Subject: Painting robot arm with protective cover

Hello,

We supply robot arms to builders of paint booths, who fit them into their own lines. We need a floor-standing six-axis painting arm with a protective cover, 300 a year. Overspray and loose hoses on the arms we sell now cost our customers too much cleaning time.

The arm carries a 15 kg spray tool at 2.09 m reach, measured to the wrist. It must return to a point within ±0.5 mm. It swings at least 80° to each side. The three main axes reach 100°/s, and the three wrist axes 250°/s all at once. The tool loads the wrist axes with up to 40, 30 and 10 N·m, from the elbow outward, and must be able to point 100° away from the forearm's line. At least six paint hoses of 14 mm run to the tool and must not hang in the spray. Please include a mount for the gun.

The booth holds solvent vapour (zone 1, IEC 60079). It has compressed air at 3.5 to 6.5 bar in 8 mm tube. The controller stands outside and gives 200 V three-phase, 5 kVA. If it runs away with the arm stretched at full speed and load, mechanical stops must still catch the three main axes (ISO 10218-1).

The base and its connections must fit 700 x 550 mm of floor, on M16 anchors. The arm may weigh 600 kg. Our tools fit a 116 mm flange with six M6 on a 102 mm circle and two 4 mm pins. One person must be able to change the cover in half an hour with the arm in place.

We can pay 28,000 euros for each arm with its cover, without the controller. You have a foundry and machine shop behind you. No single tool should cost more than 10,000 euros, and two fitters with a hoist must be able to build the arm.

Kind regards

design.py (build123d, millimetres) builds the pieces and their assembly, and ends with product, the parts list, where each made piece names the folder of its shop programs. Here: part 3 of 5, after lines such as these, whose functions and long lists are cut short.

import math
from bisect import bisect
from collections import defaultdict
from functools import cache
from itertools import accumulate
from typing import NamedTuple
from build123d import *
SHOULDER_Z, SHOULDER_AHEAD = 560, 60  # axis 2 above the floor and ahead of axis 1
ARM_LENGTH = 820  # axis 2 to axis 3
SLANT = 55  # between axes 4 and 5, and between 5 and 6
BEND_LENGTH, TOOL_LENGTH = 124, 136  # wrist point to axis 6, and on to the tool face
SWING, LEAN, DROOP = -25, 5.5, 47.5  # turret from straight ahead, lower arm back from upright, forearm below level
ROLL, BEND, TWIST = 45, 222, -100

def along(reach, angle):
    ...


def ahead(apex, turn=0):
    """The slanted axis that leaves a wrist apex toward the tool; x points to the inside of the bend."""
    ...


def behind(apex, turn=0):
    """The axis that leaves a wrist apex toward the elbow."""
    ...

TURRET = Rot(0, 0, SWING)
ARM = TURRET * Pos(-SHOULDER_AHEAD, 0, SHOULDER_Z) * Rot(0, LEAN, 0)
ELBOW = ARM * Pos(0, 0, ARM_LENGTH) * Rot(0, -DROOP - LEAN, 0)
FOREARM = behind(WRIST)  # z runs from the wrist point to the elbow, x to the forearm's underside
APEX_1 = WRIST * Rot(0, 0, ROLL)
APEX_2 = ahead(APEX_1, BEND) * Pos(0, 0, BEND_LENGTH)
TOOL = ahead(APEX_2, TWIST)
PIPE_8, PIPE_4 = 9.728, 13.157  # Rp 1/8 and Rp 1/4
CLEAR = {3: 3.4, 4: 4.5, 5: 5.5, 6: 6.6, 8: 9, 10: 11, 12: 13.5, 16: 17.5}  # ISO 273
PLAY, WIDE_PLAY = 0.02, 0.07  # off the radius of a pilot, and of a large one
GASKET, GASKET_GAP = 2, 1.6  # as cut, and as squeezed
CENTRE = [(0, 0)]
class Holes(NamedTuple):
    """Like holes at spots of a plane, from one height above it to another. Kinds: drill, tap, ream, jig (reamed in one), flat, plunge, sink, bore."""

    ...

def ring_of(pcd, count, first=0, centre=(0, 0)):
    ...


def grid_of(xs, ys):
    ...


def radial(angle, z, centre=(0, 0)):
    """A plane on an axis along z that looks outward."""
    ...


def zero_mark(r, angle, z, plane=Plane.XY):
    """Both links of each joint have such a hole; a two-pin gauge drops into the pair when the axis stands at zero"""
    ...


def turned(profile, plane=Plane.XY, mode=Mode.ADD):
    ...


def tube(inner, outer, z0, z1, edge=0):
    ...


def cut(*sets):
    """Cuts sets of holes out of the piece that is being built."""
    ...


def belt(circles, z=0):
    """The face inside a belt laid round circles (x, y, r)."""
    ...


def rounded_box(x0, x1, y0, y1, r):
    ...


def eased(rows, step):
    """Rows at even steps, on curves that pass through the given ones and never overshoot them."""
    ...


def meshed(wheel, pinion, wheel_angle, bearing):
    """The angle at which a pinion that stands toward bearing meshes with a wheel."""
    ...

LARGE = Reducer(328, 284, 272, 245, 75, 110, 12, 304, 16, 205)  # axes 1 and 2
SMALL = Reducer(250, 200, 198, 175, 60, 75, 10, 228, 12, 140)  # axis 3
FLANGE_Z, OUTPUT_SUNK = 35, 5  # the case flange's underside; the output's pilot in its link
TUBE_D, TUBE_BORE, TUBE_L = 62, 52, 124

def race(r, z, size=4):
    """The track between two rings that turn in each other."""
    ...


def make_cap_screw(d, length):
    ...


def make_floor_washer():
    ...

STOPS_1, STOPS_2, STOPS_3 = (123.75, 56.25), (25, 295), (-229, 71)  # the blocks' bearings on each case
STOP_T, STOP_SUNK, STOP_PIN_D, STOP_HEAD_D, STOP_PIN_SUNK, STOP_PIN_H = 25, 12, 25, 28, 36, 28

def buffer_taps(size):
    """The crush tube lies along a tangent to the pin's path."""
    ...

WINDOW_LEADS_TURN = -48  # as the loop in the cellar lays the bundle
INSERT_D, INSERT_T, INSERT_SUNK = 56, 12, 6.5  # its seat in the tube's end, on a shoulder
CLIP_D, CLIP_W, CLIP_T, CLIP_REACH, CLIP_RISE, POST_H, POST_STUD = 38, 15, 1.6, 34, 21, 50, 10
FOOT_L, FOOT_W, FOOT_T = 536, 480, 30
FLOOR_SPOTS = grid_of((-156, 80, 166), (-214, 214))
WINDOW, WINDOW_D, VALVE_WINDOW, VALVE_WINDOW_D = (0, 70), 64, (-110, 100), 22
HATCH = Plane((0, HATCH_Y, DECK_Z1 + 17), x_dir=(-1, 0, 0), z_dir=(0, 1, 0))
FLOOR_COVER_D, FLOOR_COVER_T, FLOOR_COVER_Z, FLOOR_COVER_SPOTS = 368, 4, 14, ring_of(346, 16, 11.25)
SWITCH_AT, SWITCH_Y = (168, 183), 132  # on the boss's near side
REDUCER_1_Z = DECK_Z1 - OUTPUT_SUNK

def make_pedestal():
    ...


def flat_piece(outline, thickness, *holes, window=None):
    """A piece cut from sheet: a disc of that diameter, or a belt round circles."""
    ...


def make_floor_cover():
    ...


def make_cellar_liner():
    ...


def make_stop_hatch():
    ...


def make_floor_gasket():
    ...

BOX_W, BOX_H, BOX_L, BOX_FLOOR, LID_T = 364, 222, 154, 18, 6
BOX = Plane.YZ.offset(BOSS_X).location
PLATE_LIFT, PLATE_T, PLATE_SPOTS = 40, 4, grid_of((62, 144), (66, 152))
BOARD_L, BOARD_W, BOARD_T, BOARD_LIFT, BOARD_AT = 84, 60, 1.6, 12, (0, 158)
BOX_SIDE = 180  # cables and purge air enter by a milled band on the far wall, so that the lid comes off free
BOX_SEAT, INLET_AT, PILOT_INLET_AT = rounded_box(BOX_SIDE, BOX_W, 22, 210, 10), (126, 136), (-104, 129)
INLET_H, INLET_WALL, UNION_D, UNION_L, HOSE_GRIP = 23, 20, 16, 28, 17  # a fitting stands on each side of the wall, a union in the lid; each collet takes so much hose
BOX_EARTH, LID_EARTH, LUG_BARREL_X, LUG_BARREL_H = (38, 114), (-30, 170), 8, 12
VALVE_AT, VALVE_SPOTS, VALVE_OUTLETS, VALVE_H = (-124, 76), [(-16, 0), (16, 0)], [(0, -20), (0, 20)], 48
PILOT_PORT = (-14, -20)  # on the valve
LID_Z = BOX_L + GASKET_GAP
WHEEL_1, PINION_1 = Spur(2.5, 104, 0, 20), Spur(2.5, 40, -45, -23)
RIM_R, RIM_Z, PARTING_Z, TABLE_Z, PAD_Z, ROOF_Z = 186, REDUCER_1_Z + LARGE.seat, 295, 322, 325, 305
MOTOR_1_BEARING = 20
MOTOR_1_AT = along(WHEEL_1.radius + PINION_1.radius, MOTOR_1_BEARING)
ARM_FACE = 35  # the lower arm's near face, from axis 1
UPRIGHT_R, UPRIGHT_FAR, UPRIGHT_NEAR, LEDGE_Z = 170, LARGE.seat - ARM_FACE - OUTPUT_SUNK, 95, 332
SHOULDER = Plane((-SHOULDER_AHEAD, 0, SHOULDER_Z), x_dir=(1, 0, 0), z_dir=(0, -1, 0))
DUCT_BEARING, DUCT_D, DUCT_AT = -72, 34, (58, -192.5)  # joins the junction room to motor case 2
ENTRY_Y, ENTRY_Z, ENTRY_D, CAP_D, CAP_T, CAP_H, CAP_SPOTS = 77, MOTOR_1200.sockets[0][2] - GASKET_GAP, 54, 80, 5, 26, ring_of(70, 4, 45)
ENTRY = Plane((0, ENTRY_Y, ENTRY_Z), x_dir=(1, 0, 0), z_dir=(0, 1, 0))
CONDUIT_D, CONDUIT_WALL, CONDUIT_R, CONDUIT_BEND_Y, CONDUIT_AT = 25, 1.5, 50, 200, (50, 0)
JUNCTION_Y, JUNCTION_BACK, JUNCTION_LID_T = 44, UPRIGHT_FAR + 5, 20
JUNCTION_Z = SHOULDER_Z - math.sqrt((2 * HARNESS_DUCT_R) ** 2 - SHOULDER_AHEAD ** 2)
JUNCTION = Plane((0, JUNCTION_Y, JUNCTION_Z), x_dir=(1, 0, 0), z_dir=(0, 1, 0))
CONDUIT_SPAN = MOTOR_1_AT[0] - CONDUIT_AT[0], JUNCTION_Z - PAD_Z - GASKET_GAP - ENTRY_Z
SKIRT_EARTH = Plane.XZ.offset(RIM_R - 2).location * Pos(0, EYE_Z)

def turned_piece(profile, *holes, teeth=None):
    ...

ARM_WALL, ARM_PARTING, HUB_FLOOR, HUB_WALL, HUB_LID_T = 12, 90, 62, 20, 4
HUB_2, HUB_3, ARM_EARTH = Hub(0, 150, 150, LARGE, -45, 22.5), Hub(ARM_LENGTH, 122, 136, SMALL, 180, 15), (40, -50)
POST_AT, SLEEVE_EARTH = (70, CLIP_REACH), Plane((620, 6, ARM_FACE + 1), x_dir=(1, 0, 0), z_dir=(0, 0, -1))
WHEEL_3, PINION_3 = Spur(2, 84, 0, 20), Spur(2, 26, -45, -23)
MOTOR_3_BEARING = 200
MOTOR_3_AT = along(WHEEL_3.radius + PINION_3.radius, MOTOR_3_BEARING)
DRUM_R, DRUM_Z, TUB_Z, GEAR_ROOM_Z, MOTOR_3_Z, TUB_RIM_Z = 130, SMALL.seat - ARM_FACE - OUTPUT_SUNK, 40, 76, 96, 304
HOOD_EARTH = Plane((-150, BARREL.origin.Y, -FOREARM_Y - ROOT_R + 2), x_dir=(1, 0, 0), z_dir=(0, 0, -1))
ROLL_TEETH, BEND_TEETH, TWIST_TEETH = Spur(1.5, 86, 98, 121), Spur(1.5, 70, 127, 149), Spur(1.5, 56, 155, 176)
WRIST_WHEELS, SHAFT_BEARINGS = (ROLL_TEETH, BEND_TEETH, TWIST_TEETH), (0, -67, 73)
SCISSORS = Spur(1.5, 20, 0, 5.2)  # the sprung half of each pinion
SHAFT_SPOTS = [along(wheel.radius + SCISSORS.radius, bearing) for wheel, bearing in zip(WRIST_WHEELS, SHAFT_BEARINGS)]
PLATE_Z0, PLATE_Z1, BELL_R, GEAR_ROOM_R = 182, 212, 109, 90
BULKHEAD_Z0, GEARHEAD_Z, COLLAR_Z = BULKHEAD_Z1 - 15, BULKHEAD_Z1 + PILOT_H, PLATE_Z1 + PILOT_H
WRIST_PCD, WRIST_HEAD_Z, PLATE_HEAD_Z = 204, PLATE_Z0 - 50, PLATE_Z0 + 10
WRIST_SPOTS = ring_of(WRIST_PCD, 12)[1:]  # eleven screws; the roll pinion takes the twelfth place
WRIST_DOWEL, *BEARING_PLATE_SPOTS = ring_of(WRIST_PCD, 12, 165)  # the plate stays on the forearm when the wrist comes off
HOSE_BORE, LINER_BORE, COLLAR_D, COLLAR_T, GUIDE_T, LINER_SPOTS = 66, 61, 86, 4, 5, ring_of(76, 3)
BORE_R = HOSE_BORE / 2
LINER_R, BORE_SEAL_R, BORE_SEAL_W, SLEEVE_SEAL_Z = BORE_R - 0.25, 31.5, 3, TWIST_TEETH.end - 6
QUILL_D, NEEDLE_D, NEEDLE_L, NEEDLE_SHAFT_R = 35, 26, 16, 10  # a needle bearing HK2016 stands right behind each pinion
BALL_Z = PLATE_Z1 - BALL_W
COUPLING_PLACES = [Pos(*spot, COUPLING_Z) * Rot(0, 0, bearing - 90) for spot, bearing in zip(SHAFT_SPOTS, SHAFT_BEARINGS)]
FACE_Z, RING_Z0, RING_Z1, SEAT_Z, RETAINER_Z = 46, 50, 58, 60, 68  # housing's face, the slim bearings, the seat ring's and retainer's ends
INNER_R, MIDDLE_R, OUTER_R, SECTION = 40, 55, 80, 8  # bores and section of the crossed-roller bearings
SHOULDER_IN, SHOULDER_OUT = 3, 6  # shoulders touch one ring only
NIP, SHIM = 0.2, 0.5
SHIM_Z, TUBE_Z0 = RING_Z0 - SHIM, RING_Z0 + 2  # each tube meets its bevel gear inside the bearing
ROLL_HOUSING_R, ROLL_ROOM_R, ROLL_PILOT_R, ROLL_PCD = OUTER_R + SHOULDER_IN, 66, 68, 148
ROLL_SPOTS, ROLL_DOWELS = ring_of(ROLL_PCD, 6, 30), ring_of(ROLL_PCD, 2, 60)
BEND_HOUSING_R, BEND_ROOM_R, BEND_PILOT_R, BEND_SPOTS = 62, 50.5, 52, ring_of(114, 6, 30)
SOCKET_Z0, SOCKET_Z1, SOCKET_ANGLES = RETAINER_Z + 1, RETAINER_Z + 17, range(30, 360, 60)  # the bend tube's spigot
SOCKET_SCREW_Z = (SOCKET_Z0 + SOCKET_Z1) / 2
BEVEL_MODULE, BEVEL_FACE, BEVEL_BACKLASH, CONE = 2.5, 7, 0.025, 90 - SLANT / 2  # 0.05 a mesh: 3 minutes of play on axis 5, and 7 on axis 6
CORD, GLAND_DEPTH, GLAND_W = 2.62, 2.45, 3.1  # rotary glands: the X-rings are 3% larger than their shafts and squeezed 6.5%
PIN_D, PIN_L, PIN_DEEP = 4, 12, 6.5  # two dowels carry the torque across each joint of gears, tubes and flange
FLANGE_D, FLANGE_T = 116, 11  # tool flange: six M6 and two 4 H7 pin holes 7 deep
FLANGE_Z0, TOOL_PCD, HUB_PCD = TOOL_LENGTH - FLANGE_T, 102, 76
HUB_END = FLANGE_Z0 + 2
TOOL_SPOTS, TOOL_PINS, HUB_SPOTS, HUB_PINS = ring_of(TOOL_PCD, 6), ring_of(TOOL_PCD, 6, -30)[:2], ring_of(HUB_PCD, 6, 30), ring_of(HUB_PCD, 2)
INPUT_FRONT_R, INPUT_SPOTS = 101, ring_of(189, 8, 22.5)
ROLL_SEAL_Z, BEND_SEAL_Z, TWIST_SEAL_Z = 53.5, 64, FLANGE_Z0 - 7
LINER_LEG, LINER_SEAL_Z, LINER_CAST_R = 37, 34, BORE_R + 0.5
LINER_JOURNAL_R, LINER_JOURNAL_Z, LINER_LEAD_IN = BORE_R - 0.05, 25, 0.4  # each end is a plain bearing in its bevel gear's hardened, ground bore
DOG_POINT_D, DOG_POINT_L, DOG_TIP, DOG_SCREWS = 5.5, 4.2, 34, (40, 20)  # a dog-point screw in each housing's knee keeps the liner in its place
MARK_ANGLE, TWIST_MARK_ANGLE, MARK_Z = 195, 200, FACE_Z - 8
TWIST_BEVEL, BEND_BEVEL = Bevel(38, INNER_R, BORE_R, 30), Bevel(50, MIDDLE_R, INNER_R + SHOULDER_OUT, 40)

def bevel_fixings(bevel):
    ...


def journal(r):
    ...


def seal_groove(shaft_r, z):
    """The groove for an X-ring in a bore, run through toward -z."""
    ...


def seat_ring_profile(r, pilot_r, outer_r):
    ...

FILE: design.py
def retainer_nose(r):
    """The nose that presses a bearing's outer ring into its seat ring."""
    return [(r + SHOULDER_IN + 0.15, RING_Z1 + 1), (r + SHOULDER_OUT, RING_Z1 + 1), (r + SHOULDER_OUT, RING_Z1), (r + SECTION - WIDE_PLAY, RING_Z1, 0.3),
            (r + SECTION - WIDE_PLAY, SEAT_Z + NIP)]


def sunk_bolts(spots, top, bottom):
    way = math.copysign(1, bottom - top)
    return [Holes("flat", 7.5, spots, top, top + 5 * way), Holes("drill", CLEAR[4], spots, bottom, top + 4 * way)]


INNER_SEAT = [(BEND_BEVEL.bore_r, RING_Z1), (INNER_R + SECTION, RING_Z1), (INNER_R + SECTION, TUBE_Z0, 0.3)]
IDLER_END, IDLER_STAGGER = BEND_LENGTH - TUBE_Z0, 30
IDLER_TUBE = [(BORE_R, TUBE_Z0, 0.3), *journal(INNER_R), (43, BEND_LENGTH - RING_Z0, 0.3), (INNER_R + PLAY, BEND_LENGTH - RING_Z0, 0.3),
              (INNER_R + PLAY, IDLER_END), (BORE_R, IDLER_END, 0.3)]  # a socket centres the far bevel gear
IDLER_HOLES = [*bevel_fixings(TWIST_BEVEL), Holes("tap", 3, ring_of(2 * INNER_R - 7, 6, IDLER_STAGGER), IDLER_END, IDLER_END - 9),
               Holes("ream", PIN_D, TWIST_BEVEL.pins, IDLER_END, IDLER_END - PIN_DEEP)]
TWIST_GEAR = [(BORE_R, TUBE_Z0, 0.3), *journal(INNER_R), (43, 66), (39.5, 66), (39.5, TWIST_TEETH.start), (TWIST_TEETH.tip, TWIST_TEETH.start),
              (TWIST_TEETH.tip, TWIST_TEETH.end, 0.8), (BORE_R, TWIST_TEETH.end, 1)]
BEND_GEAR = [*journal(MIDDLE_R), (58, 68, 1), (50, 68), (50, BEND_TEETH.start), (BEND_TEETH.tip, BEND_TEETH.start), (BEND_TEETH.tip, BEND_TEETH.end, 0.8),
             (BEND_BEVEL.bore_r, BEND_TEETH.end, 0.5), *INNER_SEAT]
ROLL_COLLAR_Z = RETAINER_Z + 5
ROLL_GEAR = [(MIDDLE_R + SHOULDER_OUT, RING_Z1 + SHIM), (MIDDLE_R + SECTION - PLAY, RING_Z1 + SHIM, 0.3), (MIDDLE_R + SECTION - PLAY, SEAT_Z + NIP), (OUTER_R, SEAT_Z + NIP, 0.5),
             (OUTER_R, RETAINER_Z), (ROLL_HOUSING_R, RETAINER_Z), (ROLL_HOUSING_R, ROLL_COLLAR_Z, 0.5), (62, ROLL_COLLAR_Z), (62, ROLL_TEETH.start),
             (ROLL_TEETH.tip, ROLL_TEETH.start), (ROLL_TEETH.tip, ROLL_TEETH.end, 0.8), (55.5, ROLL_TEETH.end, 0.5), (55.5, 69), (MIDDLE_R + SHOULDER_OUT, 69)]
ROLL_GEAR_HOLES = [Holes("drill", CLEAR[4], ROLL_SPOTS, SEAT_Z, ROLL_COLLAR_Z + 0.5), Holes("ream", 5, ROLL_DOWELS, SEAT_Z, ROLL_COLLAR_Z + 1)]
BEND_TUBE = [*journal(MIDDLE_R), (58, SOCKET_Z0, 0.3), (MIDDLE_R - WIDE_PLAY, SOCKET_Z0), (MIDDLE_R - WIDE_PLAY, SOCKET_Z1, 0.6), (BEND_BEVEL.bore_r, SOCKET_Z1, 0.5), *INNER_SEAT]
BEND_TUBE_HOLES = [Holes("tap", 5, CENTRE, MIDDLE_R, BEND_BEVEL.bore_r - 2, radial(angle, SOCKET_SCREW_Z)) for angle in SOCKET_ANGLES]
LARGE_SEAT_RING, SMALL_SEAT_RING = seat_ring_profile(MIDDLE_R, ROLL_PILOT_R, ROLL_HOUSING_R), seat_ring_profile(INNER_R, BEND_PILOT_R, BEND_HOUSING_R)
LARGE_SEAT_HOLES, SMALL_SEAT_HOLES = ([Holes("drill", CLEAR[4], spots, SEAT_Z, FACE_Z - 0.5)] for spots in (ROLL_SPOTS, BEND_SPOTS))
LARGE_SEAT_HOLES += [Holes("ream", 5, ROLL_DOWELS, SEAT_Z, FACE_Z - 0.5)]
BEND_RETAINER = [*retainer_nose(MIDDLE_R), (ROLL_HOUSING_R, SEAT_Z + NIP, 0.5), (ROLL_HOUSING_R, RETAINER_Z, 2), (58.15, RETAINER_Z, 0.5), *seal_groove(58, BEND_SEAL_Z)]
BEND_RETAINER_HOLES = sunk_bolts(ROLL_SPOTS, RETAINER_Z, SEAT_Z)
WRIST_NOSE = [*retainer_nose(INNER_R), (BEND_HOUSING_R, SEAT_Z + NIP, 0.5), (BEND_HOUSING_R, RETAINER_Z, 0.4), (52, RETAINER_Z), (49, RETAINER_Z + 12),
              (49, FLANGE_Z0 - 1, 1), (43.15, FLANGE_Z0 - 1, 0.5), *seal_groove(43, TWIST_SEAL_Z)]
WRIST_NOSE_HOLES = sunk_bolts(BEND_SPOTS, RETAINER_Z, SEAT_Z)
FLANGE_HUB = [(BORE_R, TUBE_Z0, 0.3), *journal(INNER_R), (43, HUB_END, 0.8), (BORE_R, HUB_END, 0.3)]
FLANGE_HUB_HOLES = [*bevel_fixings(TWIST_BEVEL), Holes("tap", 4, HUB_SPOTS, HUB_END, FLANGE_Z0 - 8), Holes("ream", PIN_D, HUB_PINS, HUB_END, HUB_END - PIN_DEEP)]
TOOL_FLANGE = [(BORE_R, HUB_END), (43 + PLAY, HUB_END), (43 + PLAY, FLANGE_Z0, 0.3), (FLANGE_D / 2, FLANGE_Z0, 1), (FLANGE_D / 2, TOOL_LENGTH, 0.6), (BORE_R, TOOL_LENGTH, 0.4)]
TOOL_FLANGE_HOLES = [Holes("flat", 7.5, HUB_SPOTS, TOOL_LENGTH, TOOL_LENGTH - 5), Holes("drill", CLEAR[4], HUB_SPOTS, TOOL_LENGTH, FLANGE_Z0 + 1),
                     Holes("tap", 6, TOOL_SPOTS, TOOL_LENGTH, FLANGE_Z0 - 2), Holes("ream", PIN_D, TOOL_PINS, TOOL_LENGTH, TOOL_LENGTH - 7),
                     Holes("ream", PIN_D, HUB_PINS, TOOL_LENGTH, FLANGE_Z0 + 1)]
TOOL_FLANGE_MARK = zero_mark(FLANGE_D / 2, TWIST_MARK_ANGLE, TOOL_LENGTH - FLANGE_T / 2)
ROLL_RETAINER_Z = FACE_Z + 2
ROLL_RETAINER = [(ROLL_HOUSING_R + 0.15, ROLL_RETAINER_Z, 0.5), (INPUT_FRONT_R, ROLL_RETAINER_Z, 1.5), (INPUT_FRONT_R, RING_Z1 - NIP, 0.5), (OUTER_R + SECTION - WIDE_PLAY, RING_Z1 - NIP),
                 (OUTER_R + SECTION - WIDE_PLAY, SEAT_Z, 0.3), (OUTER_R + SHOULDER_OUT, SEAT_Z), (OUTER_R + SHOULDER_OUT, SEAT_Z - 1), (ROLL_HOUSING_R + 0.15, SEAT_Z - 1),
                 *seal_groove(ROLL_HOUSING_R, ROLL_SEAL_Z)]
FLUTE_D, FLUTE_SPOTS = 20, ring_of(WRIST_PCD + 9, 12)[1:]  # the wrist's screws are driven from the front, along these flutes
ROLL_RETAINER_HOLES = [*sunk_bolts(INPUT_SPOTS, ROLL_RETAINER_Z, RING_Z1), Holes("plunge", FLUTE_D, FLUTE_SPOTS, ROLL_RETAINER_Z, RING_Z1 + 0.5)]
INPUT_FLANGE = [(OUTER_R + SECTION, RING_Z1, 0.5), (INPUT_FRONT_R, RING_Z1, 0.5), (INPUT_FRONT_R, 70), (104, 80), (104, 120), (BELL_R, 130), (BELL_R, PLATE_Z0, 0.6),
                (GEAR_ROOM_R, PLATE_Z0, 0.6), (GEAR_ROOM_R, 76), (OUTER_R + SHOULDER_OUT, 76), (OUTER_R + SHOULDER_OUT, RETAINER_Z), (OUTER_R + SECTION, RETAINER_Z)]
INPUT_FLANGE_HOLES = [Holes("tap", 4, INPUT_SPOTS, RING_Z1, RING_Z1 + 13), Holes("bore", QUILL_D + 3, SHAFT_SPOTS[:1], PLATE_Z0, ROLL_TEETH.start - 4),
                      Holes("plunge", FLUTE_D, FLUTE_SPOTS, RING_Z1, WRIST_HEAD_Z), Holes("drill", CLEAR[5], WRIST_SPOTS, PLATE_Z0, WRIST_HEAD_Z - 0.5),
                      Holes("ream", 5, [WRIST_DOWEL], PLATE_Z0, PLATE_Z0 - 7)]
INPUT_FLANGE_MARK = zero_mark(104, MARK_ANGLE, 86)
WRIST_PORT = Holes("tap", PIPE_8, CENTRE, 104, GEAR_ROOM_R - 3, radial(165, 104))
KNEE = Plane(Rot(0, SLANT / 2 - 90, 0))
LINER_SOCKET = Holes("jig", DOG_POINT_D + 0.1, CENTRE, DOG_TIP + 3.7, DOG_TIP - 0.5, KNEE)
ROLL_KNEE_TAP, BEND_KNEE_TAP = Holes("tap", 8, CENTRE, 72, 52, KNEE), Holes("tap", 8, CENTRE, 54, 39, KNEE)
WRIST_VENT = Holes("tap", PIPE_8, CENTRE, 57, 39, Plane(Rot(0, -40, 0)))  # old grease leaves beside the bend housing's knee
SLANTED = Plane(Rot(0, SLANT, 0))
REARWARD = Plane(Rot(180, 0, 0))


def housing_end(pilot_r, spots, plane):
    return [Holes("bore", 2 * pilot_r, CENTRE, FACE_Z, FACE_Z - 4, plane), Holes("tap", 4, spots, FACE_Z, FACE_Z - 9.2, plane)]


ROLL_HOUSING_HOLES = [*housing_end(ROLL_PILOT_R, ROLL_SPOTS, REARWARD), *housing_end(ROLL_PILOT_R, ROLL_SPOTS, SLANTED),
                      Holes("ream", 5, ROLL_DOWELS, FACE_Z, FACE_Z - PIN_DEEP, REARWARD)]
ROLL_HOUSING_MARKS = [zero_mark(ROLL_HOUSING_R, MARK_ANGLE, MARK_Z, plane) for plane in (REARWARD, SLANTED)]

BEND_HOUSING_MARKS = [zero_mark(BEND_HOUSING_R, MARK_ANGLE, -30), zero_mark(BEND_HOUSING_R, TWIST_MARK_ANGLE, MARK_Z, SLANTED)]
BEND_HOUSING_REAR = BEND_LENGTH - SOCKET_Z0
BEND_HOUSING_HOLES = [Holes("bore", 2 * MIDDLE_R, CENTRE, BEND_HOUSING_REAR, BEND_LENGTH - SOCKET_Z1 - 0.5, REARWARD), *housing_end(BEND_PILOT_R, BEND_SPOTS, SLANTED)]
SUNK_HEAD_R = BEND_HOUSING_R - 0.4
SOCKET_HOLES = [Holes(kind, d, CENTRE, BEND_HOUSING_R, MIDDLE_R - 1, radial(angle, SOCKET_SCREW_Z - BEND_LENGTH)) for angle in SOCKET_ANGLES for kind, d in (("drill", CLEAR[5]), ("sink", 12))]


def elbow_pipe(r, outer_r, rear, front):
    """A round bar that bends through the slant at the apex, as tightly as a housing of outer_r can."""
    bend_r = outer_r + 4
    start = bend_r * math.tan(math.radians(SLANT / 2))
    with BuildPart() as pipe:
        with BuildSketch(Plane((0, 0, -start), x_dir=(-1, 0, 0))):
            Circle(r)
        revolve(axis=Axis((bend_r, 0, -start), (0, 1, 0)), revolution_arc=SLANT)
        turned(tube(0, r, start, rear), REARWARD)
        turned(tube(0, r, start, front), SLANTED)
    return pipe.part


def wrist_housing(outer_r, room_r, rear, *holes):
    with BuildPart() as housing:
        add(elbow_pipe(outer_r, outer_r, rear, FACE_Z))
        add(elbow_pipe(room_r, outer_r, rear + 1, FACE_Z + 1), mode=Mode.SUBTRACT)
        cut(*holes)
    return housing.part


def make_roll_housing():
    return wrist_housing(ROLL_HOUSING_R, ROLL_ROOM_R, FACE_Z, *ROLL_HOUSING_HOLES, *ROLL_HOUSING_MARKS, ROLL_KNEE_TAP)


def make_bend_housing():
    return wrist_housing(BEND_HOUSING_R, BEND_ROOM_R, BEND_HOUSING_REAR, *BEND_HOUSING_HOLES, *SOCKET_HOLES, *BEND_HOUSING_MARKS, WRIST_VENT, BEND_KNEE_TAP)


def liner_form(leg):
    with BuildPart() as form:
        add(elbow_pipe(LINER_CAST_R, LINER_CAST_R, leg, leg))
        turned(tube(0, 6, 20, LINER_SOCKET.start), KNEE)
    return form.part


def make_wrist_liner():
    with BuildPart() as liner:  # parts the paint hoses from the grease, with a lip seal in each of two bevel gears
        add(liner_form(LINER_LEG))
        add(elbow_pipe(LINER_BORE / 2, LINER_CAST_R, LINER_LEG + 1, LINER_LEG + 1), mode=Mode.SUBTRACT)
        for end in (REARWARD, SLANTED):
            turned([(LINER_JOURNAL_R, LINER_JOURNAL_Z), (BORE_R + 1, LINER_JOURNAL_Z), (BORE_R + 1, LINER_LEG), (LINER_JOURNAL_R - LINER_LEAD_IN, LINER_LEG),
                    (LINER_JOURNAL_R, LINER_LEG - LINER_LEAD_IN)], end, Mode.SUBTRACT)
            turned(tube(BORE_SEAL_R, BORE_R, LINER_SEAL_Z - BORE_SEAL_W / 2, LINER_SEAL_Z + BORE_SEAL_W / 2), end, Mode.SUBTRACT)
        cut(LINER_SOCKET)
    return liner.part


def shim(r, inner, outer):
    return flat_piece(2 * (r + outer) - 0.2, SHIM, window=2 * (r + inner) + 0.2)


def make_twist_bevel_shim():
    return shim(INNER_R, 0, SHOULDER_IN)


def make_bend_bevel_shim():
    return shim(MIDDLE_R, 0, SHOULDER_IN)


def make_small_bearing_shim():
    return shim(INNER_R, SECTION - SHOULDER_IN, SECTION)


def make_middle_bearing_shim():
    return shim(MIDDLE_R, SECTION - SHOULDER_IN, SECTION)


def bevel_gear(bevel):
    rises = (-1.25 * BEVEL_MODULE, 0, 1.2 * BEVEL_MODULE)

    def gap_outline(size):
        """The gap's section square to the pitch cone; all its lines run to the apex."""
        middle = Vector(bevel.heel(0)[0], 0, bevel.heel(0)[1])
        point = lambda rise, side: (p := bevel.flank(rise, side)) * (size * middle.dot(middle) / p.dot(middle))
        return Wire([*(Edge.make_three_point_arc(*(point(rise, side) for rise in rises)) for side in (1, -1)),
                     *(Edge.make_line(point(rise, 1), point(rise, -1)) for rise in rises[::2])])

    gap = Solid.make_loft([gap_outline(bevel.toe - 0.004), gap_outline(1.02)], ruled=True)
    with BuildPart() as gear:
        turned(bevel.profile)
        cut(bevel.holes, bevel.pin_holes)
        add([Rot(0, 0, 360 * (k + 0.5) / bevel.teeth) * gap for k in range(bevel.teeth)], mode=Mode.SUBTRACT)
    return gear.part


def make_twist_bevel():
    return bevel_gear(TWIST_BEVEL)


def make_bend_bevel():
    return bevel_gear(BEND_BEVEL)


def make_idler_tube():
    return turned_piece(IDLER_TUBE, *IDLER_HOLES)


def make_twist_gear():
    return turned_piece(TWIST_GEAR, *bevel_fixings(TWIST_BEVEL), teeth=TWIST_TEETH)


def make_bend_gear():
    return turned_piece(BEND_GEAR, *bevel_fixings(BEND_BEVEL), teeth=BEND_TEETH)


def make_roll_gear():
    return turned_piece(ROLL_GEAR, *ROLL_GEAR_HOLES, teeth=ROLL_TEETH)


def make_bend_tube():
    return turned_piece(BEND_TUBE, *bevel_fixings(BEND_BEVEL), *BEND_TUBE_HOLES)


def make_large_seat_ring():
    return turned_piece(LARGE_SEAT_RING, *LARGE_SEAT_HOLES)


def make_small_seat_ring():
    return turned_piece(SMALL_SEAT_RING, *SMALL_SEAT_HOLES)


def make_bend_retainer():
    return turned_piece(BEND_RETAINER, *BEND_RETAINER_HOLES)


def make_roll_retainer():
    return turned_piece(ROLL_RETAINER, *ROLL_RETAINER_HOLES)


def make_wrist_nose():
    return turned_piece(WRIST_NOSE, *WRIST_NOSE_HOLES)


def make_flange_hub():
    return turned_piece(FLANGE_HUB, *FLANGE_HUB_HOLES)


def make_tool_flange():
    return turned_piece(TOOL_FLANGE, *TOOL_FLANGE_HOLES, TOOL_FLANGE_MARK)


def make_input_flange():
    return turned_piece(INPUT_FLANGE, *INPUT_FLANGE_HOLES, WRIST_PORT, INPUT_FLANGE_MARK)


@cache
def make_slim_inner(r):
    track = r + SECTION / 2
    return turned_piece([(r, 0, 0.5), (track - 0.25, 0), *race(track - 0.25, SECTION / 2, 2.45), (track - 0.25, SECTION), (r, SECTION, 0.5)])


@cache
def make_slim_outer(r):
    track = r + SECTION / 2
    return turned_piece([(track + 0.25, 0), (r + SECTION, 0, 0.5), (r + SECTION, SECTION, 0.5), (track + 0.25, SECTION), *race(track + 0.25, SECTION / 2, 2)[::-1]])


def make_x_ring(r, cord=CORD, gland=GLAND_DEPTH):
    with BuildPart() as ring:
        with BuildSketch(Plane.XZ), Locations((r + gland / 2, 0)):
            Rectangle(0.7 * cord, 0.7 * cord)
            with GridLocations(0.6 * cord, 0.6 * cord, 2, 2):
                Circle(0.2 * cord)
        revolve(axis=Axis.Z)
    return ring.part


# ---------------------------------------------------------------- tool bracket, on the flange's outer side
TOOL_PLATE_T, BRACKET_T, BRACKET_BEND = 8, 3, 3
TOOL_PLATE = [(24, -48, 6), (24, 48, 6), (66, -42, 10), (66, 42, 10), (96, -28, 6), (96, 28, 6)]
TOOL_PLATE_SPOTS, BRACKET_SPOTS = [TOOL_SPOTS[k] for k in (-1, 0, 1)], [(68, -18), (68, 18)]
BRACKET_X, BRACKET_W, BRACKET_H, BRACKET_FOOT, BRACKET_FOOT_W = 84, 88, 76, 24, 72
CHEEK = [(0, 10), (27, 10), (27, 36), (14, BRACKET_H), (0, BRACKET_H)]  # back from the web's outer face, and up
CHEEK_SPOTS, WEB_SPOTS = [(17, 21), (16, 44)], grid_of((-18, 18), (30, 60))


def make_tool_plate():
    return flat_piece(TOOL_PLATE, TOOL_PLATE_T, (HOSE_BORE + 6, CENTRE), (CLEAR[6], TOOL_PLATE_SPOTS), (PIN_D, TOOL_PINS), (6, BRACKET_SPOTS))


def make_tool_bracket():
    """Stands on z = 0; its web's outer face is x = 0, and foot and cheeks fold toward +x."""
    outer, half = BRACKET_BEND + BRACKET_T, BRACKET_W / 2
    with BuildPart() as bracket:
        extrude(belt(rounded_box(0, 80, -half, half, outer)), BRACKET_H, (0, 0, 1))
        extrude(belt(rounded_box(BRACKET_T, 90, BRACKET_T - half, half - BRACKET_T, BRACKET_BEND)), BRACKET_H, (0, 0, 1), mode=Mode.SUBTRACT)
        with BuildSketch(Plane.XZ):
            Polygon(*CHEEK, align=None)
        extrude(amount=BRACKET_W, both=True, mode=Mode.INTERSECT)
        with BuildSketch(Plane.XZ):
            RectangleRounded(80, 80, outer, align=Align.MIN)
            with Locations((BRACKET_T, BRACKET_T)):
                RectangleRounded(80, 80, BRACKET_BEND, align=Align.MIN, mode=Mode.SUBTRACT)
            Rectangle(BRACKET_FOOT, CHEEK[0][1], align=Align.MIN, mode=Mode.INTERSECT)
        extrude(amount=BRACKET_FOOT_W / 2, both=True)
        cut(Holes("flat", CLEAR[6], [(BRACKET_X - x, y) for x, y in BRACKET_SPOTS], 0, BRACKET_T),
            Holes("flat", CLEAR[6], CHEEK_SPOTS, -half, half, Plane.XZ), Holes("flat", CLEAR[6], WEB_SPOTS, 0, BRACKET_T, Plane.YZ))
    return bracket.part


# ---------------------------------------------------------------- jacket
# Skirt, arm sleeve and forearm sleeve are slit from end to end, wrap round the robot and close on hook-and-loop strips; the hood is open on its far side.
# Wrist sleeve and cuff slide on from the front. The sections hold to each other by hook-and-loop tape too, silvered so that it conducts.
CLOTH, SLIT = 2, 0.2  # padded antistatic polyester with a carbon grid; a knife cut
PATCH_R, SNAP_R, SNAP_Z = 18, 7.5, 4.5  # skirt, arm sleeve and hood each have a press stud, from which a lead goes to a bare seat on their link
# The pleat inside the waist has two leaves, sewn to each other along their top edges only. The outer one's foot is sewn to the arm sleeve, the inner one's
# is taped to the skirt. Less its seams it pays out 180 as the arm leans forward, where 130 are needed. The wrist turns inside the cuff
PLEAT_H, PLEAT_SEAM, CUFF_EASE = 100, 8, 2
HEM_Z, WAIST_Z = 254, 795  # the skirt's lower edge, and its seam with the arm sleeve
ELBOW_SEAM_Y, HOOD_SEAM_X, WRIST_SEAM_X, CUFF_SEAM_X, CUFF_END_X = -32, -205, -960, -1319, -1333
SLEEVE_SEAM_Y = ELBOW_SEAM_Y + 2 * CLOTH + 0.5  # hood and sleeve each end in a gusset, and turn on each other there
# Rows of a tube of cloth: place along it, its two edges across, its two edges in depth, and how full the section is.
SKIRT_ROWS = [
    (110, -180, 235, -320, 215, 2.2), (254, -192, 252, -328, 225, 2.3), (292, -226, 280, -340, 255, 2.3), (355, -238, 301, -364, 275, 2.3),
    (400, -246, 303, -370, 290, 2.3), (500, -254, 268, -370, 310, 2.5), (560, -248, 206, -370, 305, 2.5), (610, -246, 152, -360, 280, 2.5),
    (680, -244, 138, -338, 235, 2.5), (715, -236, 125, -322, 215, 2.5), (745, -250, 98, -240, 195, 2.5), (768, -284, 78, -90, 185, 2.5),
    (790, -298, 58, -18, 178, 2.5)]
SLEEVE_ROWS = [
    (830, -272, 42, -6, 168, 2.5), (900, -210, 47, 14, 164, 2.6), (1000, -162, 58, 43, 162, 2.9), (1100, -108, 86, 20, 162, 2.8),
    (1170, -76, 110, -8, 162, 2.8), (1240, -95, 150, -70, 162, 3), (1300, -125, 170, -115, 163, 3.8), (1380, -140, 169, -130, 165, 4.4),
    (1450, -118, 140, -130, 162, 4.2), (1500, -72, 98, -125, 158, 4), (1524, -24, 60, -100, 135, 3.5), (1531, 8, 30, -30, 60, 2.5)]
HOOD_ROWS = [
    (-1385, -40, 100, -290, -150, 2), (-1333, 0, 150, -300, -160, 2), (-1290, 5, 194, -322, -140, 2), (-1240, 12, 220, -324, -100, 2),
    (-1180, 24, 256, -310, -78, 2), (-1120, 36, 279, -298, -66, 2), (-1040, 44, 280, -296, -65, 2), (-975, 48, 277, -294, -67, 2),
    (-900, 56, 250, -280, -76, 2), (-780, 60, 260, -280, -80, 2), (-600, 60, 272, -280, -80, 2), (-420, 52, 274, -282, -76, 2),
    (-320, 36, 270, -296, -66, 2), (-260, -16, 270, -318, -48, 2.3), (-225, -100, 270, -335, -34, 2.8), (-170, -166, 280, -352, -12, 3),
    (-100, -184, 316, -368, 20, 3), (0, -180, 340, -372, 34, 3), (70, -160, 316, -366, 24, 3), (125, -108, 190, -350, 0, 3),
    (146, -45, 80, -300, -30, 2.5), (156, 0, 40, -210, -150, 2.2)]
# Folds and bumps: from (angle round the tube, place along it) to the same, with their height and half width.
BODY_FOLDS = [
    (240, 1215, 222, 990, 16, 12), (272, 1235, 218, 870, 18, 12), (288, 1045, 228, 860, 13, 12), (305, 956, 248, 835, 11, 12), (304, 865, 275, 815, 9, 12),
    (310, 1000, 315, 800, 7, 14), (352, 1490, 340, 1330, 12, 14), (8, 1470, 330, 1260, 12, 14), (225, 684, 285, 700, 18, 20), (275, 700, 335, 706, 18, 20),
    (230, 337, 288, 353, 12, 20), (285, 350, 296, 322, 8, 20), (295, 322, 308, 354, 8, 20), (224, 495, 242, 463, 12, 20), (242, 470, 235, 345, 9, 22),
    (283, 660, 297, 562, 8, 22), (297, 562, 332, 595, 8, 22), (226, 640, 228, 628, 14, 22), (18, 690, 18, 674, 12, 22), (326, 460, 327, 440, 9, 24),
    (272, 610, 255, 364, 4, 22), (176, 295, 194, 305, 21, 45), (22, 520, 22, 532, 3, 40),
    (314, 478, 326, 472, 6, 16), (322, 560, 336, 566, 5, 16), (338, 640, 350, 644, 5, 14)]
HOOD_FOLDS = [
    (318, -125, 272, -218, 12, 15), (282, -205, 232, -244, 12, 15), (242, -242, 160, -226, 10, 15), (166, -215, 162, -195, 16, 24),
    (314, 0, 314, 14, 12, 20), (316, 38, 316, 50, 20, 22), (305, 78, 305, 90, 16, 18), (262, -47, 262, -35, 12, 16), (280, 130, 280, 138, 16, 22),
    (255, -5, 249, 40, 18, 24), (250, 30, 274, 125, 10, 18), (228, -95, 241, -65, 12, 18), (243, -188, 262, -60, 8, 18), (244, -188, 244, -176, 8, 18),
    (226, 144, 226, 148, 18, 22), (219, 110, 193, -150, 14, 16), (230, 50, 208, -90, 8, 15),
    (218, -950, 236, -1125, 8, 12), (236, -1100, 190, -1310, 9, 11), (240, -1160, 200, -1300, 6, 10), (219, -1116, 173, -1295, 8, 11),
    (285, -1190, 275, -1290, 5, 12), (197, -540, 207, -830, 6, 10), (212, -620, 222, -730, 4, 9), (219, -390, 200, -560, 4, 11),
    (30, -1305, 30, -1225, 17, 50), (135, -175, 124, -210, 10, 50), (218, -90, 236, -190, 5, 50)]
CLOTH_STEP, CLOTH_POINTS = 16, 72  # between the rings of a tube, and points on each
SAG = 1  # neighbouring facets become one where they are as flat as this
HOOD_FRAME = Plane((0, 0, 0), x_dir=(0, 0, 1), z_dir=(1, 0, 0))
HOOD_GUSSET, SLEEVE_GUSSET = Plane.XZ.offset(-ELBOW_SEAM_Y - CLOTH).location, Plane.XZ.offset(-SLEEVE_SEAM_Y).location
BAND_Z, STRIP_W, TAB_W, TAB_L = (686, 708), 28, 82, 140  # the skirt's raised top seam, its closure and the loose tab
STRIP_FRAME = Plane(Rot(0, 0, -SWING) * Plane.XZ.location * Pos(76, HEM_Z, 60))
TAB_FRAME = Plane(Rot(0, 0, -SWING) * Plane.XZ.location * Pos(32, 163, 100) * Rot(0, 0, 34))
FLAP_FRAME, FLAP_W = Plane(Rot(0, 0, -63) * Plane.XZ.location * Pos(-40, 208, 100) * Rot(0, 0, 20)), 64  # the corner of the hem that hangs down in front
EYELET = Holes("drill", 8, CENTRE, 4, -6, radial(155, CUFF_SEAM_X + 36, (0, 261)))  # stitched, in the fold above the cuff
UPPER_STRIP_FRAME, UPPER_STRIP_L = Plane(Pos(138, -84, BAND_Z[0]) * Plane.YZ.location * Rot(-42, 0, -36)), 170
SLEEVE_STRIP_FRAME = Plane(Pos(-100, 0, WAIST_Z) * Rot(0, 9.2, 0) * Rot(-76, 0, 180))  # up the far side and over the top
FOREARM_STRIP_FRAME = Plane((110, 150, WRIST_SEAM_X), x_dir=(1, 0, 0), z_dir=(0, -1, 0))  # the paint hoses come out between its halves


def on_row(row, angle):
    """Across and in depth: the point of a row's outline at an angle round it."""
    _, a0, a1, b0, b1, n = row
    c, s = along(1, angle)
    reach = (abs(c) ** n + abs(s) ** n) ** (-1 / n)
    return (a0 + a1) / 2 + (a1 - a0) / 2 * reach * c, (b0 + b1) / 2 + (b1 - b0) / 2 * reach * s


def normals(grid):
    """The outward direction at each point of the rings."""
    return [[(ring[(j + 1) % len(ring)] - ring[j - 1]).cross(after[j] - before[j]).normalized() for j in range(len(ring))]
            for before, ring, after in zip(grid[:1] + grid, grid, grid[1:] + grid[-1:])]


def draped(rows, folds, side):
    """The inside of a tube of cloth along z as rings of points, with its folds; side -1 turns depth into -y."""
    rows = eased(rows, CLOTH_STEP)
    angles = [90 + side * (turn + along(22, turn)[1]) for turn in (360 * j / CLOTH_POINTS for j in range(CLOTH_POINTS))]  # closer among the folds
    point = lambda row, angle: (on_row(row, angle)[0], side * on_row(row, angle)[1], row[0])
    grid = [[point(row, angle) for angle in angles] for row in rows]
    lifts = [[0.0] * CLOTH_POINTS for _ in rows]
    for angle_0, from_z, angle_1, to_z, height, width in folds:
        crest = []
        for k in range(61):
            z = from_z + (to_z - from_z) * k / 60
            i = min(bisect([row[0] for row in rows], z), len(rows) - 1)
            row = [u + (v - u) * (z - rows[i - 1][0]) / (rows[i][0] - rows[i - 1][0]) for u, v in zip(rows[i - 1], rows[i])]
            crest.append((point(row, angle_0 + (angle_1 - angle_0) * k / 60), min(1, 0.3 + min(k, 60 - k) / 12)))
        for i, ring in enumerate(grid):
            near = [(p, fade) for p, fade in crest if abs(p[2] - rows[i][0]) < 3 * width]
            for j, spot in enumerate(ring if near else []):
                lifts[i][j] += height * max(fade * math.exp(-(math.dist(p, spot) / width) ** 2) for p, fade in near)
    grid = [[Vector(p) for p in ring] for ring in grid]
    return [[p + n * lift for p, n, lift in zip(*rings)] for rings in zip(grid, normals(grid), lifts)]


def fading(distance, full, none):
    t = min(max((none - distance) / (none - full), 0), 1)
    return t * t * (3 - 2 * t)


@cache
def body_cloth():
    """Skirt and arm sleeve, on the turret's axes; the sleeve lies against the elbow's lid."""
    hub, lid = (TURRET.inverse() * ELBOW).position, HUB_3.top + GASKET_GAP + HUB_LID_T - 0.3
    lying = lambda p: Vector(p.X, p.Y + (lid - p.Y) * fading(math.hypot(p.X - hub.X, p.Z - hub.Z), 30, 115) * (p.Y > lid), p.Z)
    return net([[lying(p) for p in ring] for ring in draped(SKIRT_ROWS + SLEEVE_ROWS, BODY_FOLDS, 1)], HEM_Z)


@cache
def hood_cloth():
    """Cuff, forearm sleeve and hood; the cuff is gathered round the bend housing."""
    tool = Plane((ELBOW * HOOD_FRAME.location).inverse() * TOOL)

    def gathered(p):
        centre = tool.origin + tool.z_dir * ((p.Z - tool.origin.Z) / tool.z_dir.Z)
        tight = centre + (p - centre) * ((BEND_HOUSING_R + CUFF_EASE) / (p - centre).cross(tool.z_dir).length)
        return p + (tight - p) * fading(p.Z, CUFF_END_X + 2, CUFF_END_X + 30)

    return net([[gathered(p) for p in ring] for ring in draped(HOOD_ROWS, HOOD_FOLDS, -1)], CUFF_SEAM_X + CLOTH_STEP)


def net(grid, hem):
    """The facets between rings of points; a crown closes the last ring."""
    rings, facets = [[(tuple(p), n) for p, n in zip(*pair)] for pair in zip(grid, normals(grid))], []
    for below, above in zip(rings, rings[1:]):
        for j in range(CLOTH_POINTS):
            (a, b, c, d), ways = zip(below[j - 1], below[j], above[j], above[j - 1])
            facets += [(a, b, c), (a, c, d)] if ways[0].dot(ways[2]) > ways[1].dot(ways[3]) else [(b, c, d), (b, d, a)]  # creased along the fold
    crown = tuple(sum(grid[-1], Vector()) / CLOTH_POINTS)
    return facing_out(thinned(facets + [(rings[-1][j - 1][0], rings[-1][j][0], crown) for j in range(CLOTH_POINTS)], hem))


def dot(u, v):
    return u[0] * v[0] + u[1] * v[1] + u[2] * v[2]


def heading(start, end):
    length = math.dist(start, end) or 1
    return tuple((b - a) / length for a, b in zip(start, end))


def square_to(facet):
    u, v = heading(facet[0], facet[1]), heading(facet[0], facet[2])
    return heading((0, 0, 0), [u[k - 2] * v[k - 1] - u[k - 1] * v[k - 2] for k in range(3)])


def angles_of(facet):
    sides = [heading(facet[k - 1], facet[k]) for k in range(3)]
    return [math.degrees(math.acos(max(-1, min(1, -dot(sides[k], sides[k - 2]))))) for k in range(3)]


def thinned(facets, hem):
    """Larger facets where the cloth is smooth above its hem: a corner is drawn into a neighbour that lies in line with its facets."""
    fans, planes = defaultdict(set), defaultdict(list)
    for facet, way in zip(facets, map(square_to, facets)):
        for point in facet:
            fans[point].add(facet)
            planes[point].append((way, dot(way, point)))
    for point in [p for p in fans if p[2] > hem]:
        for to in sorted({p for facet in fans[point] for p in facet} - {point}, key=lambda p: math.dist(p, point))[:4]:
            if any(abs(dot(way, to) - level) > SAG for way, level in planes[point]):
                continue
            drawn = {facet: tuple(to if p == point else p for p in facet) for facet in fans[point] if to not in facet}
            if all(dot(square_to(old), square_to(new)) > 0.98 and min(angles_of(new)) > 10 for old, new in drawn.items()):
                for facet in [*fans[point], *drawn.values()]:
                    for p in facet:
                        fans[p] ^= {facet}
                planes[to] += planes[point]
                break
    return sorted({facet for fan in fans.values() for facet in fan})


def facing_out(facets):
    """The facets with each corner as its point and its outward direction."""
    sums = defaultdict(lambda: (0, 0, 0))
    for facet, way in zip(facets, map(square_to, facets)):
        for point, angle in zip(facet, angles_of(facet)):
            sums[point] = [total + part * angle for total, part in zip(sums[point], way)]
    ways = {point: heading((0, 0, 0), total) for point, total in sums.items()}
    return [[(point, ways[point]) for point in facet] for facet in facets]


def outside(corner, by=CLOTH):
    return tuple(p + n * by for p, n in zip(*corner))


def layer(cloth, by=CLOTH):
    """What is sewn onto a cloth, or into it."""
    return cache(lambda: facing_out([[outside(corner, by) for corner in facet] for facet in cloth()]))


def slit(frame, x, y0, y1, z0):
    return frame * Solid.make_box(SLIT, y1 - y0, 500, Plane((x - SLIT / 2, y0, z0)))


class Panel(NamedTuple):
    """The part of a cloth that lies in a box on the axes of a frame."""

    cloth: object
    low: tuple
    high: tuple
    frame: Plane = Plane.XY
    slits: tuple = ()

    def facets(self, margin):
        """Those that reach within a margin of the box."""
        *axes, origin = (tuple(v) for v in (self.frame.x_dir, self.frame.y_dir, self.frame.z_dir, self.frame.origin))
        turn = lambda v: tuple(sum(a * b for a, b in zip(axis, v)) for axis in axes)
        local = {(p, n): (turn([u - v for u, v in zip(p, origin)]), turn(n)) for p, n in {corner for facet in self.cloth() for corner in facet}}
        reaches = lambda points: all(max(vs) > lo - margin and min(vs) < hi + margin for vs, lo, hi in zip(zip(*points), self.low, self.high))
        return [facet for facet in ([local[corner] for corner in facet] for facet in self.cloth()) if reaches([p for p, _ in facet])]


def padded(facets):
    """The cloth that lies on a patch of facets, as a solid."""
    sides = {(facet[k - 1], facet[k]) for facet in facets for k in range(3)}
    faces = [face for facet in facets for face in ([outside(corner) for corner in facet], [point for point, _ in facet[::-1]])]
    faces += [face for a, b in sorted(sides) if (b, a) not in sides for face in ([outside(b), outside(a), a[0]], [outside(b), a[0], b[0]])]
    return Solid(Shell([Face(Wire.make_polygon(face)) for face in faces]))


def cloth_piece(panel):
    seams = Solid.make_box(*(hi - lo for lo, hi in zip(panel.low, panel.high)), Plane(panel.low))
    with BuildPart() as piece:
        add(padded(panel.facets(2 * CLOTH + 1)) & seams, clean=False)
        for opening in panel.slits:
            add(opening, clean=False, mode=Mode.SUBTRACT)
    return piece.part


FAR = 2000
SKIRT_SLITS = slit(STRIP_FRAME, STRIP_W / 2, -10, BAND_Z[0] - HEM_Z + 6, 0), slit(UPPER_STRIP_FRAME, 0, -10, UPPER_STRIP_L + 40, -40)
SLEEVE_SLIT, FOREARM_SLIT = slit(SLEEVE_STRIP_FRAME, 0, -70, FAR, 135), slit(FOREARM_STRIP_FRAME, 0, -10, -WRIST_SEAM_X, 0)
BODY_TRIM = layer(body_cloth)
SKIRT = Panel(body_cloth, (-FAR, -FAR, HEM_Z), (FAR, FAR, WAIST_Z), slits=SKIRT_SLITS)
ARM_SLEEVE = Panel(body_cloth, (-FAR, SLEEVE_SEAM_Y, WAIST_Z), (FAR, FAR, FAR), slits=(SLEEVE_SLIT,))
BODY_LINING = layer(body_cloth, -CLOTH)
WAIST_PLEAT = Panel(BODY_LINING, (-FAR, -FAR, WAIST_Z), (FAR, FAR, WAIST_Z + PLEAT_H), slits=(SLEEVE_SLIT,))
PLEAT_LEAF = Panel(layer(BODY_LINING, -CLOTH), (-FAR, -FAR, WAIST_Z - PLEAT_SEAM), (FAR, FAR, WAIST_Z + PLEAT_H), slits=(SLEEVE_SLIT,))
PLEAT_TAPE = Panel(BODY_LINING, (-FAR, -FAR, WAIST_Z - PLEAT_SEAM), (FAR, FAR, WAIST_Z - 1), slits=(SLEEVE_SLIT,))
HOOD = Panel(hood_cloth, (-FAR, -ELBOW_SEAM_Y, HOOD_SEAM_X), (FAR, FAR, FAR))
FOREARM_SLEEVE = Panel(hood_cloth, (-FAR, -FAR, WRIST_SEAM_X), (FAR, FAR, HOOD_SEAM_X), slits=(FOREARM_SLIT,))
WRIST_SLEEVE = Panel(hood_cloth, (-FAR, -FAR, CUFF_SEAM_X), (FAR, FAR, WRIST_SEAM_X), slits=(Solid.make_cylinder(EYELET.d / 2, EYELET.start - EYELET.end, EYELET.plane.offset(EYELET.end)),))
CUFF = Panel(hood_cloth, (-FAR, -FAR, CUFF_END_X), (FAR, FAR, CUFF_SEAM_X))
TOP_BAND = Panel(BODY_TRIM, (-FAR, -FAR, BAND_Z[0]), (FAR, -92, BAND_Z[1]))
CLOSURE_STRIP = Panel(BODY_TRIM, (0, 0, 0), (STRIP_W, BAND_Z[0] - HEM_Z, FAR), STRIP_FRAME)
UPPER_STRIP = Panel(BODY_TRIM, (-STRIP_W / 2, 10, -40), (STRIP_W / 2, UPPER_STRIP_L, FAR), UPPER_STRIP_FRAME)
SLEEVE_STRIP = Panel(BODY_TRIM, (-STRIP_W / 2, -40, 156), (STRIP_W / 2, FAR, FAR), SLEEVE_STRIP_FRAME)
FOREARM_STRIP = Panel(layer(hood_cloth), (-STRIP_W / 2, 0, 20), (STRIP_W / 2, HOOD_SEAM_X - WRIST_SEAM_X, FAR), FOREARM_STRIP_FRAME)
HEM_TAB = Panel(BODY_TRIM, (0, 0, 0), (TAB_W, TAB_L, FAR), TAB_FRAME)
HEM_FLAP = Panel(BODY_TRIM, (0, 0, 0), (TAB_L, FLAP_W, FAR), FLAP_FRAME)


def make_skirt():
    return cloth_piece(SKIRT)


def make_arm_sleeve():
    return cloth_piece(ARM_SLEEVE)


def make_hood():
    return cloth_piece(HOOD)


def make_forearm_sleeve():
    return cloth_piece(FOREARM_SLEEVE)


def make_wrist_sleeve():
    return cloth_piece(WRIST_SLEEVE)


def make_cuff():
    return cloth_piece(CUFF)


def make_top_band():
    return cloth_piece(TOP_BAND)


def make_closure_strip():
    return cloth_piece(CLOSURE_STRIP)


def make_upper_strip():
    return cloth_piece(UPPER_STRIP)


def make_sleeve_strip():
    return cloth_piece(SLEEVE_STRIP)


def make_forearm_strip():
    return cloth_piece(FOREARM_STRIP)


def make_waist_pleat():
    return cloth_piece(WAIST_PLEAT)


def make_pleat_leaf():
    return cloth_piece(PLEAT_LEAF)


def make_pleat_tape():
    return cloth_piece(PLEAT_TAPE)


def make_hem_flap():
    return cloth_piece(HEM_FLAP)


def make_hem_tab():
    return cloth_piece(HEM_TAB)


def gusset(panel, plane, hole_d, opening):
    """The flat piece that closes a panel where a plane cuts it, with a hole round the plane's origin and a slit that leads to it."""
    rim = set()
    for facet in panel.facets(CLOTH):
        points = [Vector(p) + Vector(n) * CLOTH - plane.origin for p, n in facet]
        for a, b in zip(points, points[1:] + points[:1]):
            if (low := a.dot(plane.z_dir)) < 0 <= (high := b.dot(plane.z_dir)):
                rim.add(tuple((a + (b - a) * (low / (low - high))).dot(axis) for axis in (plane.x_dir, plane.y_dir)))
    with BuildPart() as piece:
        with BuildSketch():
            Polygon(*{round(math.degrees(math.atan2(y, x)) / 2): (x, y) for x, y in sorted(rim, key=lambda p: math.atan2(p[1], p[0]))}.values(), align=None)
            Circle(hole_d / 2, mode=Mode.SUBTRACT)
        extrude(amount=CLOTH, dir=(0, 0, 1))
        add(plane.location.inverse() * opening, mode=Mode.SUBTRACT)
    return piece.part


def make_band(r, width):
    return turned_piece(tube(r, r + CLOTH, 0, width))


def make_hem_panel():
    return gusset(SKIRT, Plane.XY.offset(HEM_Z), 2 * RIM_R - 2, SKIRT_SLITS[0])


def make_hood_gusset():
    return gusset(HOOD, Plane(HOOD_FRAME.location.inverse() * HOOD_GUSSET), 2 * DRUM_R - 0.6, FOREARM_SLIT)

def make_sleeve_gusset():
    return gusset(ARM_SLEEVE, Plane(TURRET.inverse() * ELBOW * SLEEVE_GUSSET), 2 * DRUM_R + 1, SLEEVE_SLIT)


# ---------------------------------------------------------------- places
FLOOR, FLIP = Location(), Rot(180, 0, 0)
UPRIGHT = TURRET * SHOULDER.location
LOWER_ARM = ARM * Plane((0, 0, 0), x_dir=(0, 0, 1), z_dir=(0, 1, 0)).location
HOUSING = ELBOW * Plane.XZ.location
OUTPUT_1, OUTPUT_2, OUTPUT_3 = Pos(0, 0, REDUCER_1_Z), *(LOWER_ARM * Pos(hub.x, 0, ARM_FACE + OUTPUT_SUNK) * FLIP for hub in (HUB_2, HUB_3))
AXIS_1, AXIS_2, AXIS_3 = TURRET * OUTPUT_1, *(frame * Pos(0, 0, -ARM_FACE - OUTPUT_SUNK) for frame in (UPRIGHT, HOUSING))
CASE_1, CASE_2, CASE_3 = (axis * Rot(0, 0, stops[0]) for axis, stops in ((AXIS_1, STOPS_1), (AXIS_2, STOPS_2), (AXIS_3, STOPS_3)))
GEAR_1, GEAR_3 = AXIS_1 * Pos(0, 0, LARGE.nose), AXIS_3 * Pos(0, 0, SMALL.nose)
PAD_1, PAD_2, PAD_3 = TURRET * Pos(*MOTOR_1_AT, PAD_Z), UPRIGHT * Pos(0, 0, UPRIGHT_NEAR), HOUSING * Pos(*MOTOR_3_AT, MOTOR_3_Z)
MOTOR_1, MOTOR_2, MOTOR_3 = PAD_1 * Rot(0, 0, 90), PAD_2 * Rot(0, 0, DUCT_BEARING), PAD_3 * Rot(0, 0, MOTOR_3_BEARING + 180)
ROTOR_1, ROTOR_3 = PAD_1 * Rot(0, 0, meshed(WHEEL_1, PINION_1, 0, MOTOR_1_BEARING)), PAD_3 * Rot(0, 0, meshed(WHEEL_3, PINION_3, 0, MOTOR_3_BEARING))
TUB_RIM, LID_2, LID_3 = HOUSING * Pos(0, 0, TUB_RIM_Z), *(LOWER_ARM * Pos(hub.x, 0, hub.top) for hub in (HUB_2, HUB_3))
BOX_RIM, CELLAR = BOX * Pos(0, 0, BOX_L), Pos(0, 0, FLOOR_COVER_Z) * FLIP
SQUEEZED, ON_GASKET = Pos(0, 0, (GASKET_GAP - GASKET) / 2), Pos(0, 0, GASKET_GAP)
TERMINAL_Z = BOX_FLOOR - 1 + PLATE_LIFT + PLATE_T
BOARD = BOX * Pos(*BOARD_AT, BOX_FLOOR - 1 + BOARD_LIFT)
SWITCH = Plane.XZ.location * Pos(*SWITCH_AT, SWITCH_Y)
TUBES = [TURRET * Pos(0, 0, ROOF_Z + 12 - TUBE_L), HOUSING * Pos(0, 0, GEAR_ROOM_Z + 14 - TUBE_L)]
EARTHS = [BOX * Pos(*BOX_EARTH, BOX_FLOOR - 1), LOWER_ARM * Pos(*ARM_EARTH, HUB_FLOOR - 1), BOX * Pos(*LID_EARTH, LID_Z) * FLIP,
          TURRET * SKIRT_EARTH, LOWER_ARM * SLEEVE_EARTH.location, HOUSING * HOOD_EARTH.location]
SNAPS = [TURRET * Pos(110, -250, HEM_Z), LOWER_ARM * Pos(ARM_LENGTH - 150, 6, SLEEVE_SEAM_Y), HOUSING * Pos(-50, 170, -ELBOW_SEAM_Y)]
FAR_WALL, CAP = BOX * Plane.YZ.offset(BOX_SIDE).location, PAD_1 * ON_GASKET * ENTRY.location
INLETS = [FAR_WALL * Pos(*INLET_AT), FAR_WALL * Pos(*INLET_AT, -INLET_WALL) * FLIP, BOX * Pos(*VALVE_AT, LID_Z - VALVE_H) * Pos(*PILOT_PORT) * FLIP]
BUSH, JUNCTION_RIM = BOX * Pos(*WINDOW, BOX_FLOOR - 1) * Rot(0, 0, WINDOW_LEADS_TURN), TURRET * JUNCTION.location
HARNESS_DUCT = JUNCTION_RIM * ON_GASKET * Pos(0, 0, INSERT_T) * Rot(0, 0, math.degrees(math.atan2(JUNCTION_Z - SHOULDER_Z, -SHOULDER_AHEAD)))
GLANDS = [CAP * Pos(0, 0, CAP_H), JUNCTION_RIM * ON_GASKET * Pos(*CONDUIT_AT, JUNCTION_LID_T)]
CONDUIT = GLANDS[1] * Rot(0, 0, math.degrees(math.atan2(*CONDUIT_SPAN[::-1])))
CLIP = LOWER_ARM * Pos(*POST_AT, HUB_FLOOR - 1 + POST_H + CLIP_T) * Rot(0, 0, -90) * FLIP
KNEES = [apex * KNEE.location * Pos(0, 0, DOG_TIP) for apex in (APEX_1, APEX_2)]
LARGE_STOPS, SMALL_STOPS = ([axis * Rot(0, 0, turn) * Pos(0, 0, FLANGE_Z - STOP_T) for axis, stops in axes for turn in stops]
                            for axes in ([(AXIS_1, STOPS_1), (AXIS_2, STOPS_2)], [(AXIS_3, STOPS_3)]))
BUFFERS = [stop * buffer_taps(size)[k % 2].plane.location for size, stops in ((LARGE, LARGE_STOPS), (SMALL, SMALL_STOPS)) for k, stop in enumerate(stops)]

# The wrist's gears, meshed from the flange back to the three pinions.
BEND_AXIS = ahead(APEX_1, BEND)
IDLER_ANGLE = BEND + TWIST - 180 / TWIST_BEVEL.teeth - IDLER_STAGGER
TWIST_IN, BEND_IN = 180 / TWIST_BEVEL.teeth - IDLER_ANGLE, 180 / BEND_BEVEL.teeth - BEND
TWIST_BEVELS = [behind(APEX_1, TWIST_IN), ahead(APEX_1, IDLER_ANGLE), behind(APEX_2, 180 / TWIST_BEVEL.teeth - TWIST), TOOL]
BEND_BEVELS = [behind(APEX_1, BEND_IN), BEND_AXIS]
ROLL_ENDS, INNER_RINGS = [behind(APEX_1), ahead(APEX_1)], [TWIST_BEVELS[k] * Pos(0, 0, RING_Z0) for k in (0, 1, 3)]
SHAFTS = [FOREARM * Pos(*spot) * Rot(0, 0, meshed(wheel, SCISSORS, angle - ROLL, bearing))
          for wheel, spot, bearing, angle in zip(WRIST_WHEELS, SHAFT_SPOTS, SHAFT_BEARINGS, (0, BEND_IN, TWIST_IN))]
HALVES = [shaft * Pos(0, 0, wheel.start - 1) for shaft, wheel in zip(SHAFTS, WRIST_WHEELS)]
SHAFT_RINGS = [shaft * Pos(0, 0, BALL_Z) for shaft in SHAFTS]
COUPLINGS = [FOREARM * place for place in COUPLING_PLACES]
BORE_SEALS = [FOREARM * Pos(0, 0, SLEEVE_SEAL_Z), *(end(apex) * Pos(0, 0, LINER_SEAL_Z) * FLIP for apex in (APEX_1, APEX_2) for end in (behind, ahead))]
GEARHEADS = [FOREARM * Pos(*spot, GEARHEAD_Z) for spot in SHAFT_SPOTS]


def down(frame, spots, z):
    """Places of screws whose heads bear at z and whose shanks point to the frame's -z."""
    return [frame * Pos(x, y, z) for x, y in spots]


def up(frame, spots, z):
    return [place * FLIP for place in down(frame, spots, z)]


if __name__ == "__main__":
    def copies(places, piece):
        return [place * piece for place in places]

    assembly = Compound(children=[
        FLOOR * make_pedestal(),  # Pedestal
        *copies(down(FLOOR, FLOOR_SPOTS, FOOT_T - 1), make_floor_washer()),  # Floor washer
        *copies(down(FLOOR, FLOOR_SPOTS, FOOT_T + 2), make_cap_screw(16, FOOT_T + 2)),  # Floor bolt
        CELLAR * SQUEEZED * make_floor_gasket(),  # Floor gasket
        CELLAR * ON_GASKET * make_floor_cover(),  # Floor cover
        *copies(down(CELLAR * ON_GASKET, FLOOR_COVER_SPOTS, FLOOR_COVER_T), make_cap_screw(6, 16)),  # Floor cover screw
        Pos(0, 0, FLOOR_COVER_Z - GASKET_GAP) * make_cellar_liner(),  # Cellar liner
        HATCH.location * make_stop_hatch(),  # Stop hatch
